We sell 15 mL conical tubes to cell-culture and fermentation labs, which want to grow small shaken cultures in them and then spin them down in the same tube.
We need a single-use vented screw cap that lets the culture breathe and keeps it sterile. It is sold without the tube.

1. Volume: 500,000 a year.
2. Cost: at most €0.25 each, bagged and sterile, with tooling written off over three years.
3. Tube neck: bore Ø15.0 ± 0.05 mm, rim 1.0 mm wide, Ø17.0 under the thread, thread crests Ø18.5. The thread is single-start and right-hand, with a pitch of 2.5 mm, over the 8.0 mm below the rim. Nothing stands out past Ø18.5 within 12 mm of the rim.
4. Gas must pass both ways: at least 30 mL/min of dry air at 7 kPa.
5. Bacteria must stay out, to the usual 0.22 µm sterile grade. A fingertip must not be able to touch the barrier.
6. Liquid must stay in: no leak with water at 25 kPa for 60 s, in any position.
7. No adhesive or metal may touch the culture.
8. Racks hold tubes at a 24 mm pitch. Leave at least 1 mm between caps. Cap height is at most 12.5 mm, to clear centrifuge lids.
9. Gloved, wet fingers must close it fully at 600 N mm or less, in no more than three turns from the thread's first bite. It must stand 900 N mm without the thread jumping.
10. Capped tubes are spun at up to 3,000 g.
11. Temperature: −30 °C in the freezer to +70 °C. Users wipe the outside with 70% ethanol. They do not autoclave the cap.
12. Our contractor sterilises by electron beam in the closed bag.
13. Users must be able to tell it at a glance from our plain white caps.

## Design

**What the cap has to resist**

The pressures are small. Water at 25 kPa over the Ø15 bore pushes up with 0.025 × 177 = 4.4 N. The hand does more: 600 N mm across a Ø22 cap is 27 N at each of two fingers, and some of that torque becomes axial force on thread and rim. The hard part is keeping two leak paths shut, one round the tube's rim and one round the vent's barrier, in a part that costs cents.

**Two pieces, joined without glue**

The barrier is a disc of hydrophobic 0.22 µm membrane under the top. It could be clamped by a snap-in ring, but that adds a second mould, a third piece and a joint that can creep open. Glue is ruled out by the brief. I weld the disc to the shell instead. This leaves one moulding and one bought disc, which also serves the cost limit.

The membrane is PTFE on an HDPE backing. PTFE repels water without a coating. With a contact angle near 110°, water needs about 4 × 0.072 × 0.34 / 0.22 µm = 450 kPa to enter a pore, far above 25 kPa. The price is that an electron beam weakens PTFE, so the disc must be proved after sterilising.

Plain PTFE would not keep out ethanol: a wipe across the top reaches the pores through the holes and wets them. The disc therefore has an oleophobic finish, bought to repel decane. Decane has a surface tension of 24 mN/m. That of 70% ethanol is higher, about 26, so the finish should repel it too. Such a disc costs more than a plain one.

**HDPE for the shell**

Polypropylene would match most tubes and stand an autoclave, but nobody autoclaves this cap. Ordinary polypropylene turns brittle in a −30 °C freezer and suffers more from radiation. HDPE stays tough, is soft enough for a sealing lip, and fuses to the membrane's backing. It is tinted green to stand apart from the white caps.

**Letting gas through but not fingers**

One central hole would need to be about Ø3.4 to match the chosen open area. It would shield the membrane less and take the best place for the mould's gate. I use six holes of Ø1.5 on a Ø7 circle. With 3° of draft they narrow to Ø1.38 at the ceiling, which leaves 6 × 1.5 = 9 mm² open. The membrane lies 1.3 mm below the top, out of a fingertip's reach.

Under the holes is a gas room 0.2 mm deep, so the membrane breathes over its whole free face and not only below each hole. That face runs from the Ø2.6 middle pad to the Ø9 edge of the weld land, or 58 mm². The target then asks for 30 / 0.58 = 52 mL/min per cm² at 7 kPa, which goes into the membrane's purchase specification. Air in the holes moves at only about 55 mm/s, so the membrane sets the flow.

The disc is Ø12.5 × 0.15. It overlaps the flat land by 1.75 mm all round, which leaves room for the weld and for a disc lying slightly off centre. The pad supports its middle against pressure from below.

**A lip that seals before the cap stops**

A soft liner against the rim would seal, but it is another piece touching the culture. I mould a flared plug into the shell:

- Its bead is Ø15.2 in a Ø15.0 bore. The lip is squeezed by 0.2 / 15.2 = 1.3%.
- At its root it is Ø14.8, clear of the bore by 0.1 mm a side, so the 0.8 mm lip can flex.
- Its tip is Ø14.4, 0.3 mm clear a side. The thread allows 0.2 mm of sideways play, so the nose finds the bore.

The bead enters 2.8 mm before the rim stops, so the liquid seal doesn't depend on how hard the user tightens.

The stop is a low ridge on the ceiling, Ø16.2 with a crest 0.4 mm wide. It holds the rim 0.2 mm off the ceiling, clear of the plug's root fillet, and seals a second time. At 500 N mm, with about 150 spent on plug drag, 350 N mm is left. Dividing by a friction arm of 3.85 mm (friction 0.2) gives 91 N, or 4.5 MPa on the 20 mm² crest.

**Thread and grip**

The thread follows the neck: major Ø18.9, 0.75 mm deep, pitch 2.5. Its lead angle is 2.5° against a friction angle of about 11°, so the thread locks itself, and the plug's drag helps to hold it against shaking. Threading the skirt down to the mouth would take 9.7 / 2.5 = 3.9 turns to close, over the limit of three. I start the thread 3 mm above the mouth, which leaves 6.7 mm engaged, or 2.7 turns at most. The smooth part below, with a 0.5 mm lead-in, guides the cap onto the neck.

Sixty ribs, 0.5 mm wide and 0.27 mm high, give wet gloves a hold. They run into a smooth band at the mouth that stands out as far as they do, so the cavity draws off upward without an undercut.

**Getting the shell off its core**

At this volume the shell is injection moulded. Even one cavity on a 20 s cycle would make 500,000 in about 2,800 hours. Above the band, the top and the skirt are 1.0 to 1.3 mm thick between ribs and threads, so they cool evenly.

Pulling the thread straight off the core would stretch the skirt by 1.5 / 17.4 = 8.6%, more than the 6% or so I would allow in HDPE. The core therefore unscrews, and this shapes the inside:

- The thread runs right up to the ceiling, so no plain collar on the core has to pass it.
- Everything the threaded sleeve forms, apart from the thread, is round.
- A middle pin draws first and leaves the lip room to flex inward. The bead can then strip past the sleeve, a squeeze of 0.4 / 15.2 = 2.6%.
- The cavity has already opened, so the ribs can't stop the shell turning. Teeth on the stripper ring do, in 24 notches inside the mouth. An estimated 0.9 N m puts 7 to 8 MPa on their 12 mm² of flank.

The gate is in the middle of the top, for even filling and a round plug. It breaks 0.2 mm below the top, inside a dimple. The pad behind it gives back 0.2 of the 0.3 mm of wall that the dimple takes away.

**Order of assembly**

1. Mould the shell, let it cool, and inspect holes, thread and plug.
2. Turn it mouth up and blow it clean with ionised air.
3. Lay the bought disc inside the plug, backing toward the ceiling.
4. Weld its edge to the land with a heated ring, which reaches in through the mouth.
5. Check by camera and airflow, and test samples on tubes for torque and leaks.
6. Bag, then sterilise.

**Check against the brief**

1. Volume: to be tested, on the real cycle time.
2. Cost: not costed. Two pieces, no liner and no retainer ring serve it; the disc's oleophobic finish adds to it.
3. Neck: met at nominal sizes, with 0.2 mm a side at the thread and 0.08 mm between the neck's topmost crest and the ceiling's corner fillet. With the bead at ± 0.07 and the bore at ± 0.05, the squeeze runs from 0.08 to 0.32 mm.
4. Airflow: to be tested on welded caps.
5. Sterile barrier: 0.22 µm by purchase, to be tested after the electron beam. Out of a fingertip's reach: met, 1.3 mm down behind Ø1.5 holes.
6. Leak at 25 kPa: to be tested, with bead and bore at both limits.
7. No adhesive or metal: met.
8. Rack and height: met, 2 mm between caps and 11 mm high.
9. Turns: met, 2.7 at most from the first bite. Closing torque: to be tested. I aim for 500 N mm, and the tightest plug may take an estimated 240 of it. Thread at 900 N mm: to be tested.
10. Spinning: to be tested. At 3,000 g the 1.2 g cap weighs 35 N, which brings the ridge to about 6 MPa on a cap closed at 500 N mm.
11. Temperature: to be tested. A plug at its low limit that has stood hot may lose its squeeze in the freezer, leaving only the rim ridge. If it does, the bead needs a closer tolerance than ± 0.07 or a larger diameter, and the closing torque must be tested again. Ethanol wipe: to be tested. The shell stands it, and a finish that repels decane at 24 mN/m should keep 70% ethanol, at about 26, out of the pores. The finished disc's weld, airflow and repellence after the electron beam have to be tested.
12. Electron beam: to be tested, as under 5 and 11.
13. Told from white caps: met, green.

One limit remains: necks of 15 mL tubes follow no common standard, so the cap suits this neck and others only after measuring.

design.py (build123d, millimetres) builds the pieces and their assembly, and ends with product, the parts list, where each made piece names the folder of its shop programs. Its other words: bodies: what moves as one, the first standing still; joins: how the copies of a body hold; order: each copy with the way it comes from, and how far; yearly: how many are made in a year; spec: the ratings, loads, sizes and flows of such a product; tolerances: datums, sizes and fits that matter, by piece.

FILE: design.py
"""Vented screw cap for a 15 mL bioreactor tube: a moulded shell with a welded-in membrane."""

from math import radians, tan

from build123d import *


# Outside
CAP_D, CAP_H, EDGE_R = 22, 11, 0.5
BAND_H = 1.1  # smooth band at the mouth
SKIRT_D = 21.4  # between the ribs, at the band
DRAFT = 1
RIBS, RIB_W, RIB_H, RIB_TOP = 60, 0.5, 0.27, 10.1
RIB_FLANK, RIB_TAPER, RIB_CREST_R, RIB_END_R = 20, 0.2, 0.18, 0.12
RIB_SUNK = 0.2  # how far a rib's foot lies inside skirt and band
VENTS, VENT_D, VENT_CIRCLE, VENT_MOUTH_R, VENT_DRAFT = 6, 1.5, 7, 0.2, 3
TOP_WALL = 1.1  # the depth of the vent holes
DIMPLE_D, DIMPLE_EDGE_R, GATE_D, PIP_D = 2.5, 0.8, 0.7, 0.9
DIMPLE_DEPTH, PIP_H = 0.3, 0.1  # the gate breaks below the top, so that its stub lies in the dimple

# Mate: the neck of a 15 mL conical tube, 17 outside, with thread crests of 18.5 and a threaded zone of 8
NECK_BORE = 15  # within 0.05 either way
THREAD_D, PITCH, TURNS = 18.9, 2.5, 2  # right hand, one start, 0.75 deep; turns from first bite to tight
MOUTH_D, MOUTH_H, LEAD_IN = 19.2, 3, 0.5  # smooth guide below the thread
NOTCHES, NOTCH_W, NOTCH_H, NOTCH_D = 24, 1.2, 0.7, 21  # hold the cap while its core unscrews
NOTCH_R, NOTCH_DRAFT = 0.3, 5
SKIRT_ROOT_R, PLUG_ROOT_R = 0.5, 0.2
LAND_H = 0.2  # how far rim seal, weld land and pad stand out from the ceiling
RIM_SEAL_D, RIM_SEAL_W = 16.2, 0.8  # ridge that stops and seals the tube's rim short of the plug's root
PLUG_ROOT_D, PLUG_WALL, PLUG_H = 14.8, 0.8, 3.6  # flared lip, clear of the bore at its root so that it can flex
PLUG_SQUEEZE, BEAD_H = 0.2, 0.2  # its sealing bead, tight in the neck's bore
NOSE_H, NOSE_IN, TIP_W, TIP_R = 0.6, 0.4, 0.3, 0.1  # its round lead-in, wider than the thread's play

# Vent
MEMBRANE_D, MEMBRANE_T = 12.5, 0.15  # centred by the plug's bore
ROOM_D, PAD_D = 9, 2.6  # gas room between the weld land and the middle pad

SLOPE = tan(radians(DRAFT))
CEILING_Z = CAP_H - TOP_WALL
LAND_Z = CEILING_Z - LAND_H
GATE_Z = CAP_H - DIMPLE_DEPTH + PIP_H
BEAD_D = NECK_BORE + PLUG_SQUEEZE
TIP_D = BEAD_D - 2 * NOSE_IN
TIP_Z = CEILING_Z - PLUG_H
BEAD_Z = TIP_Z + NOSE_H


def grip_rib():
    """One rib, standing on z = 0, with the skirt's face at x = 0 and its crest toward +x."""
    foot_w = RIB_W + 2 * RIB_SUNK * tan(radians(RIB_FLANK))
    with BuildPart() as rib:
        with BuildSketch() as section:
            with Locations((-RIB_SUNK, 0)):
                Trapezoid(foot_w, RIB_SUNK + RIB_H, 90 - RIB_FLANK, rotation=-90, align=(Align.CENTER, Align.MIN))
            fillet(section.vertices().group_by(Axis.X)[-1], RIB_CREST_R)
        extrude(amount=RIB_TOP - BAND_H + RIB_SUNK, taper=RIB_TAPER)
        fillet(rib.faces().sort_by(Axis.Z)[-1].edges().sort_by(Axis.X)[1:], RIB_END_R)
    return rib.part


def make_shell():
    rib = grip_rib()
    root_r, bead_r = PLUG_ROOT_D / 2, BEAD_D / 2

    with BuildPart() as shell:
        # Band, skirt and top
        with BuildSketch(Plane.XZ) as outside:
            Polygon((0, 0), (CAP_D / 2, 0), (CAP_D / 2 - BAND_H * SLOPE, BAND_H), (SKIRT_D / 2, BAND_H),
                    (SKIRT_D / 2 - (CAP_H - BAND_H) * SLOPE, CAP_H), (0, CAP_H), align=None)
            fillet(outside.vertices().group_by(Axis.Y)[-1].sort_by(Axis.X)[-1], EDGE_R)
        revolve(axis=Axis.Z)

        # Grip ribs, leaning with the skirt
        with PolarLocations(SKIRT_D / 2, RIBS, start_angle=180 / RIBS):
            with Locations(Location((0, 0, BAND_H - RIB_SUNK), (0, -DRAFT, 0))):
                add(rib)

        # Mouth, and the thread at its major diameter; it runs out at the ceiling, so that the core can unscrew
        with BuildSketch(Plane.XZ) as bore:
            Polygon((0, 0), (MOUTH_D / 2 + LEAD_IN, 0), (MOUTH_D / 2, LEAD_IN), (THREAD_D / 2, MOUTH_H),
                    (THREAD_D / 2, CEILING_Z), (0, CEILING_Z), align=None)
            fillet(bore.vertices().group_by(Axis.Y)[-1].sort_by(Axis.X)[-1], SKIRT_ROOT_R)
        revolve(axis=Axis.Z, mode=Mode.SUBTRACT)

        # Notches inside the band, for the teeth of the mould's stripper ring
        with BuildSketch():
            with PolarLocations(NOTCH_D / 2, NOTCHES):
                RectangleRounded(NOTCH_D - MOUTH_D, NOTCH_W, NOTCH_R, align=(Align.MAX, Align.CENTER))
        extrude(amount=NOTCH_H, taper=NOTCH_DRAFT, mode=Mode.SUBTRACT)

        # Plug seal: flared lip, bead and nose, with the membrane's weld land at its foot
        with BuildSketch(Plane.XZ) as plug:
            with BuildLine():
                lip = Polyline((TIP_D / 2, TIP_Z), (TIP_D / 2 - TIP_W, TIP_Z), (root_r - PLUG_WALL, LAND_Z),
                               (ROOM_D / 2, LAND_Z), (ROOM_D / 2 - LAND_H, CEILING_Z), (root_r, CEILING_Z),
                               (bead_r, BEAD_Z + BEAD_H), (bead_r, BEAD_Z))
                TangentArc(lip @ 1, lip @ 0, tangent=(0, -1))
            make_face()
            fillet(plug.vertices().group_by(Axis.Y)[0], TIP_R)
            fillet(plug.vertices().group_by(Axis.Y)[-2].sort_by(Axis.X)[-1], PLUG_ROOT_R)
        revolve(axis=Axis.Z)
        fillet(shell.edges(Select.LAST).group_by(Axis.Z)[-1].sort_by(SortBy.RADIUS)[-1], PLUG_ROOT_R)

        # Rim seal
        with BuildSketch(Plane.XZ):
            with Locations((RIM_SEAL_D / 2, CEILING_Z)):
                Trapezoid(RIM_SEAL_W, LAND_H, 45, rotation=180, align=(Align.CENTER, Align.MIN))
        revolve(axis=Axis.Z)

        # Pad that bears the membrane's middle and backs the gate
        with Locations((0, 0, LAND_Z + LAND_H / 2)):
            Cone(PAD_D / 2, PAD_D / 2 + LAND_H, LAND_H)

        # Vent holes with softened mouths
        with BuildSketch(Plane.XY.offset(CAP_H)):
            with PolarLocations(VENT_CIRCLE / 2, VENTS):
                Circle(VENT_D / 2)
        extrude(amount=-TOP_WALL, taper=VENT_DRAFT, mode=Mode.SUBTRACT)
        top = shell.faces().filter_by(Plane.XY).sort_by(Axis.Z)[-1]
        fillet([edge for mouth in top.inner_wires() for edge in mouth.edges()], VENT_MOUTH_R)

        # Dimple round the gate's pip
        with BuildSketch(Plane.XZ):
            with BuildLine():
                pip = Polyline((DIMPLE_D / 2, CAP_H), (0, CAP_H), (0, GATE_Z), (GATE_D / 2, GATE_Z),
                               (PIP_D / 2, CAP_H - DIMPLE_DEPTH))
                TangentArc(pip @ 1, pip @ 0, tangent=(1, 0))
            make_face()
        revolve(axis=Axis.Z, mode=Mode.SUBTRACT)
        fillet(shell.edges(Select.LAST).filter_by(GeomType.CIRCLE).group_by(Axis.Z)[-1], DIMPLE_EDGE_R)
    return shell.part


def make_membrane():
    with BuildPart() as membrane:
        with BuildSketch():
            Circle(MEMBRANE_D / 2)
        extrude(amount=MEMBRANE_T)
    return membrane.part


if __name__ == "__main__":
    assembly = Compound(children=[
        Location((0, 0, 0)) * make_shell(),  # Shell-1
        Location((0, 0, LAND_Z - MEMBRANE_T)) * make_membrane(),  # Membrane-1
    ])

# A round closure thread, not a metric one, whose ridge runs right up to the ceiling; it is drawn plain
THREAD = {"male": False, "d": THREAD_D, "pitch": PITCH, "from": [0, 0, MOUTH_H], "to": [0, 0, CEILING_Z]}
TIGHT = 360 * TURNS
SNUG = TIGHT - 10  # the rim meets its seal
BEAD_IN = SNUG - round(360 * (LAND_Z - BEAD_Z) / PITCH)  # the bead enters the bore
NOSE_MEETS = BEAD_IN - round(360 * NOSE_H / 2 / PITCH)  # the nose first touches it, half way up
GRIP = {"grip": "Shell-1", "at": [SKIRT_D / 2, 0, CAP_H / 2]}
ON_TUBE = {**GRIP, "mate": "tube 15", "hold": "the tube", "source": "plug drag worked; tightening and breakaway as usual for such caps",
           "by": ["friction of the thread on the tube's neck", "plug seal squeezed in the tube's bore", "tube's rim on the rim seal"]}

product = {
    "name": "Vented screw cap for a 15 mL bioreactor tube",
    "yearly": 500000,
    "pieces": {
        "Shell": {"folder": "shell", "material": "HDPE", "finish": "#02944d plastic", "threads": [THREAD]},
        "Membrane": {"bought": f"hydrophobic vent membrane disc {MEMBRANE_D} x {MEMBRANE_T}, 0.22 um PTFE on HDPE backing, "
                               "with an oleophobic finish that repels decane and 70% ethanol",
                     "material": "PTFE", "finish": "white plastic", "grams": 0.01},  # a porous laminate, backing up, drawn as one solid
    },
    "bodies": {"cap": ["Shell-1", "Membrane-1"]},
    "joins": [["Membrane-1", "Shell-1", "weld"]],  # a heated ring fuses the backing to the land, all round
    "order": [{"put": ["Shell-1"]}, {"put": ["Membrane-1"], "from": [0, 0, -1], "travel": CAP_H}],
    "tolerances": {"Shell": {"datums": [[SKIRT_D / 2, 0, 0], [THREAD_D / 2, 0, CAP_H / 2]],
                             "features": [{"at": [0, 0, BEAD_Z + BEAD_H / 2], "d": BEAD_D, "size": [-0.07, 0.07]}]}},
    "spec": {
        "size": [CAP_D, CAP_D, CAP_H], "grams": 1.2,
        "mates": [],  # no standard covers the neck of a 15 mL tube: it has its maker's own sizes, as above
        "wetted": ["Shell-1", "Membrane-1"], "range_c": [-40, 80],
        "meets": ["water", "ethanol"],  # ethanol only as a wipe outside, which the membrane's finish repels
        "bar": 0.3,  # of water against the membrane; gas passes, and no gas pressure is held
        "use": "held, wet", "celsius": [-40, 80], "drop_mm": 1000,
        # Gas passes both ways, through the membrane's pores
        "flows": [{"of": "air", "bar": 0.07, "in": [VENT_CIRCLE / 2, 0, CAP_H - VENT_MOUTH_R], "out": [0, 0, MOUTH_H]}],
        "acts": [
            {"act": "lift", **GRIP, "mate": "bench", "from": 0, "to": 30, "curve": [[0, 0.012], [30, 0.012]], "source": "worked"},
            {"act": "screw cap on", **ON_TUBE, "from": 0, "to": TIGHT,
             "curve": [[0, 5], [NOSE_MEETS, 10], [BEAD_IN, 100], [SNUG, 150], [TIGHT, 500]]},
            {"act": "screw cap off", **ON_TUBE, "from": TIGHT, "to": 0,  # after standing shut, when the lip has relaxed
             "curve": [[TIGHT, 250], [SNUG, 90], [BEAD_IN, 50], [NOSE_MEETS, 10], [0, 5]]},
        ],
    },
}
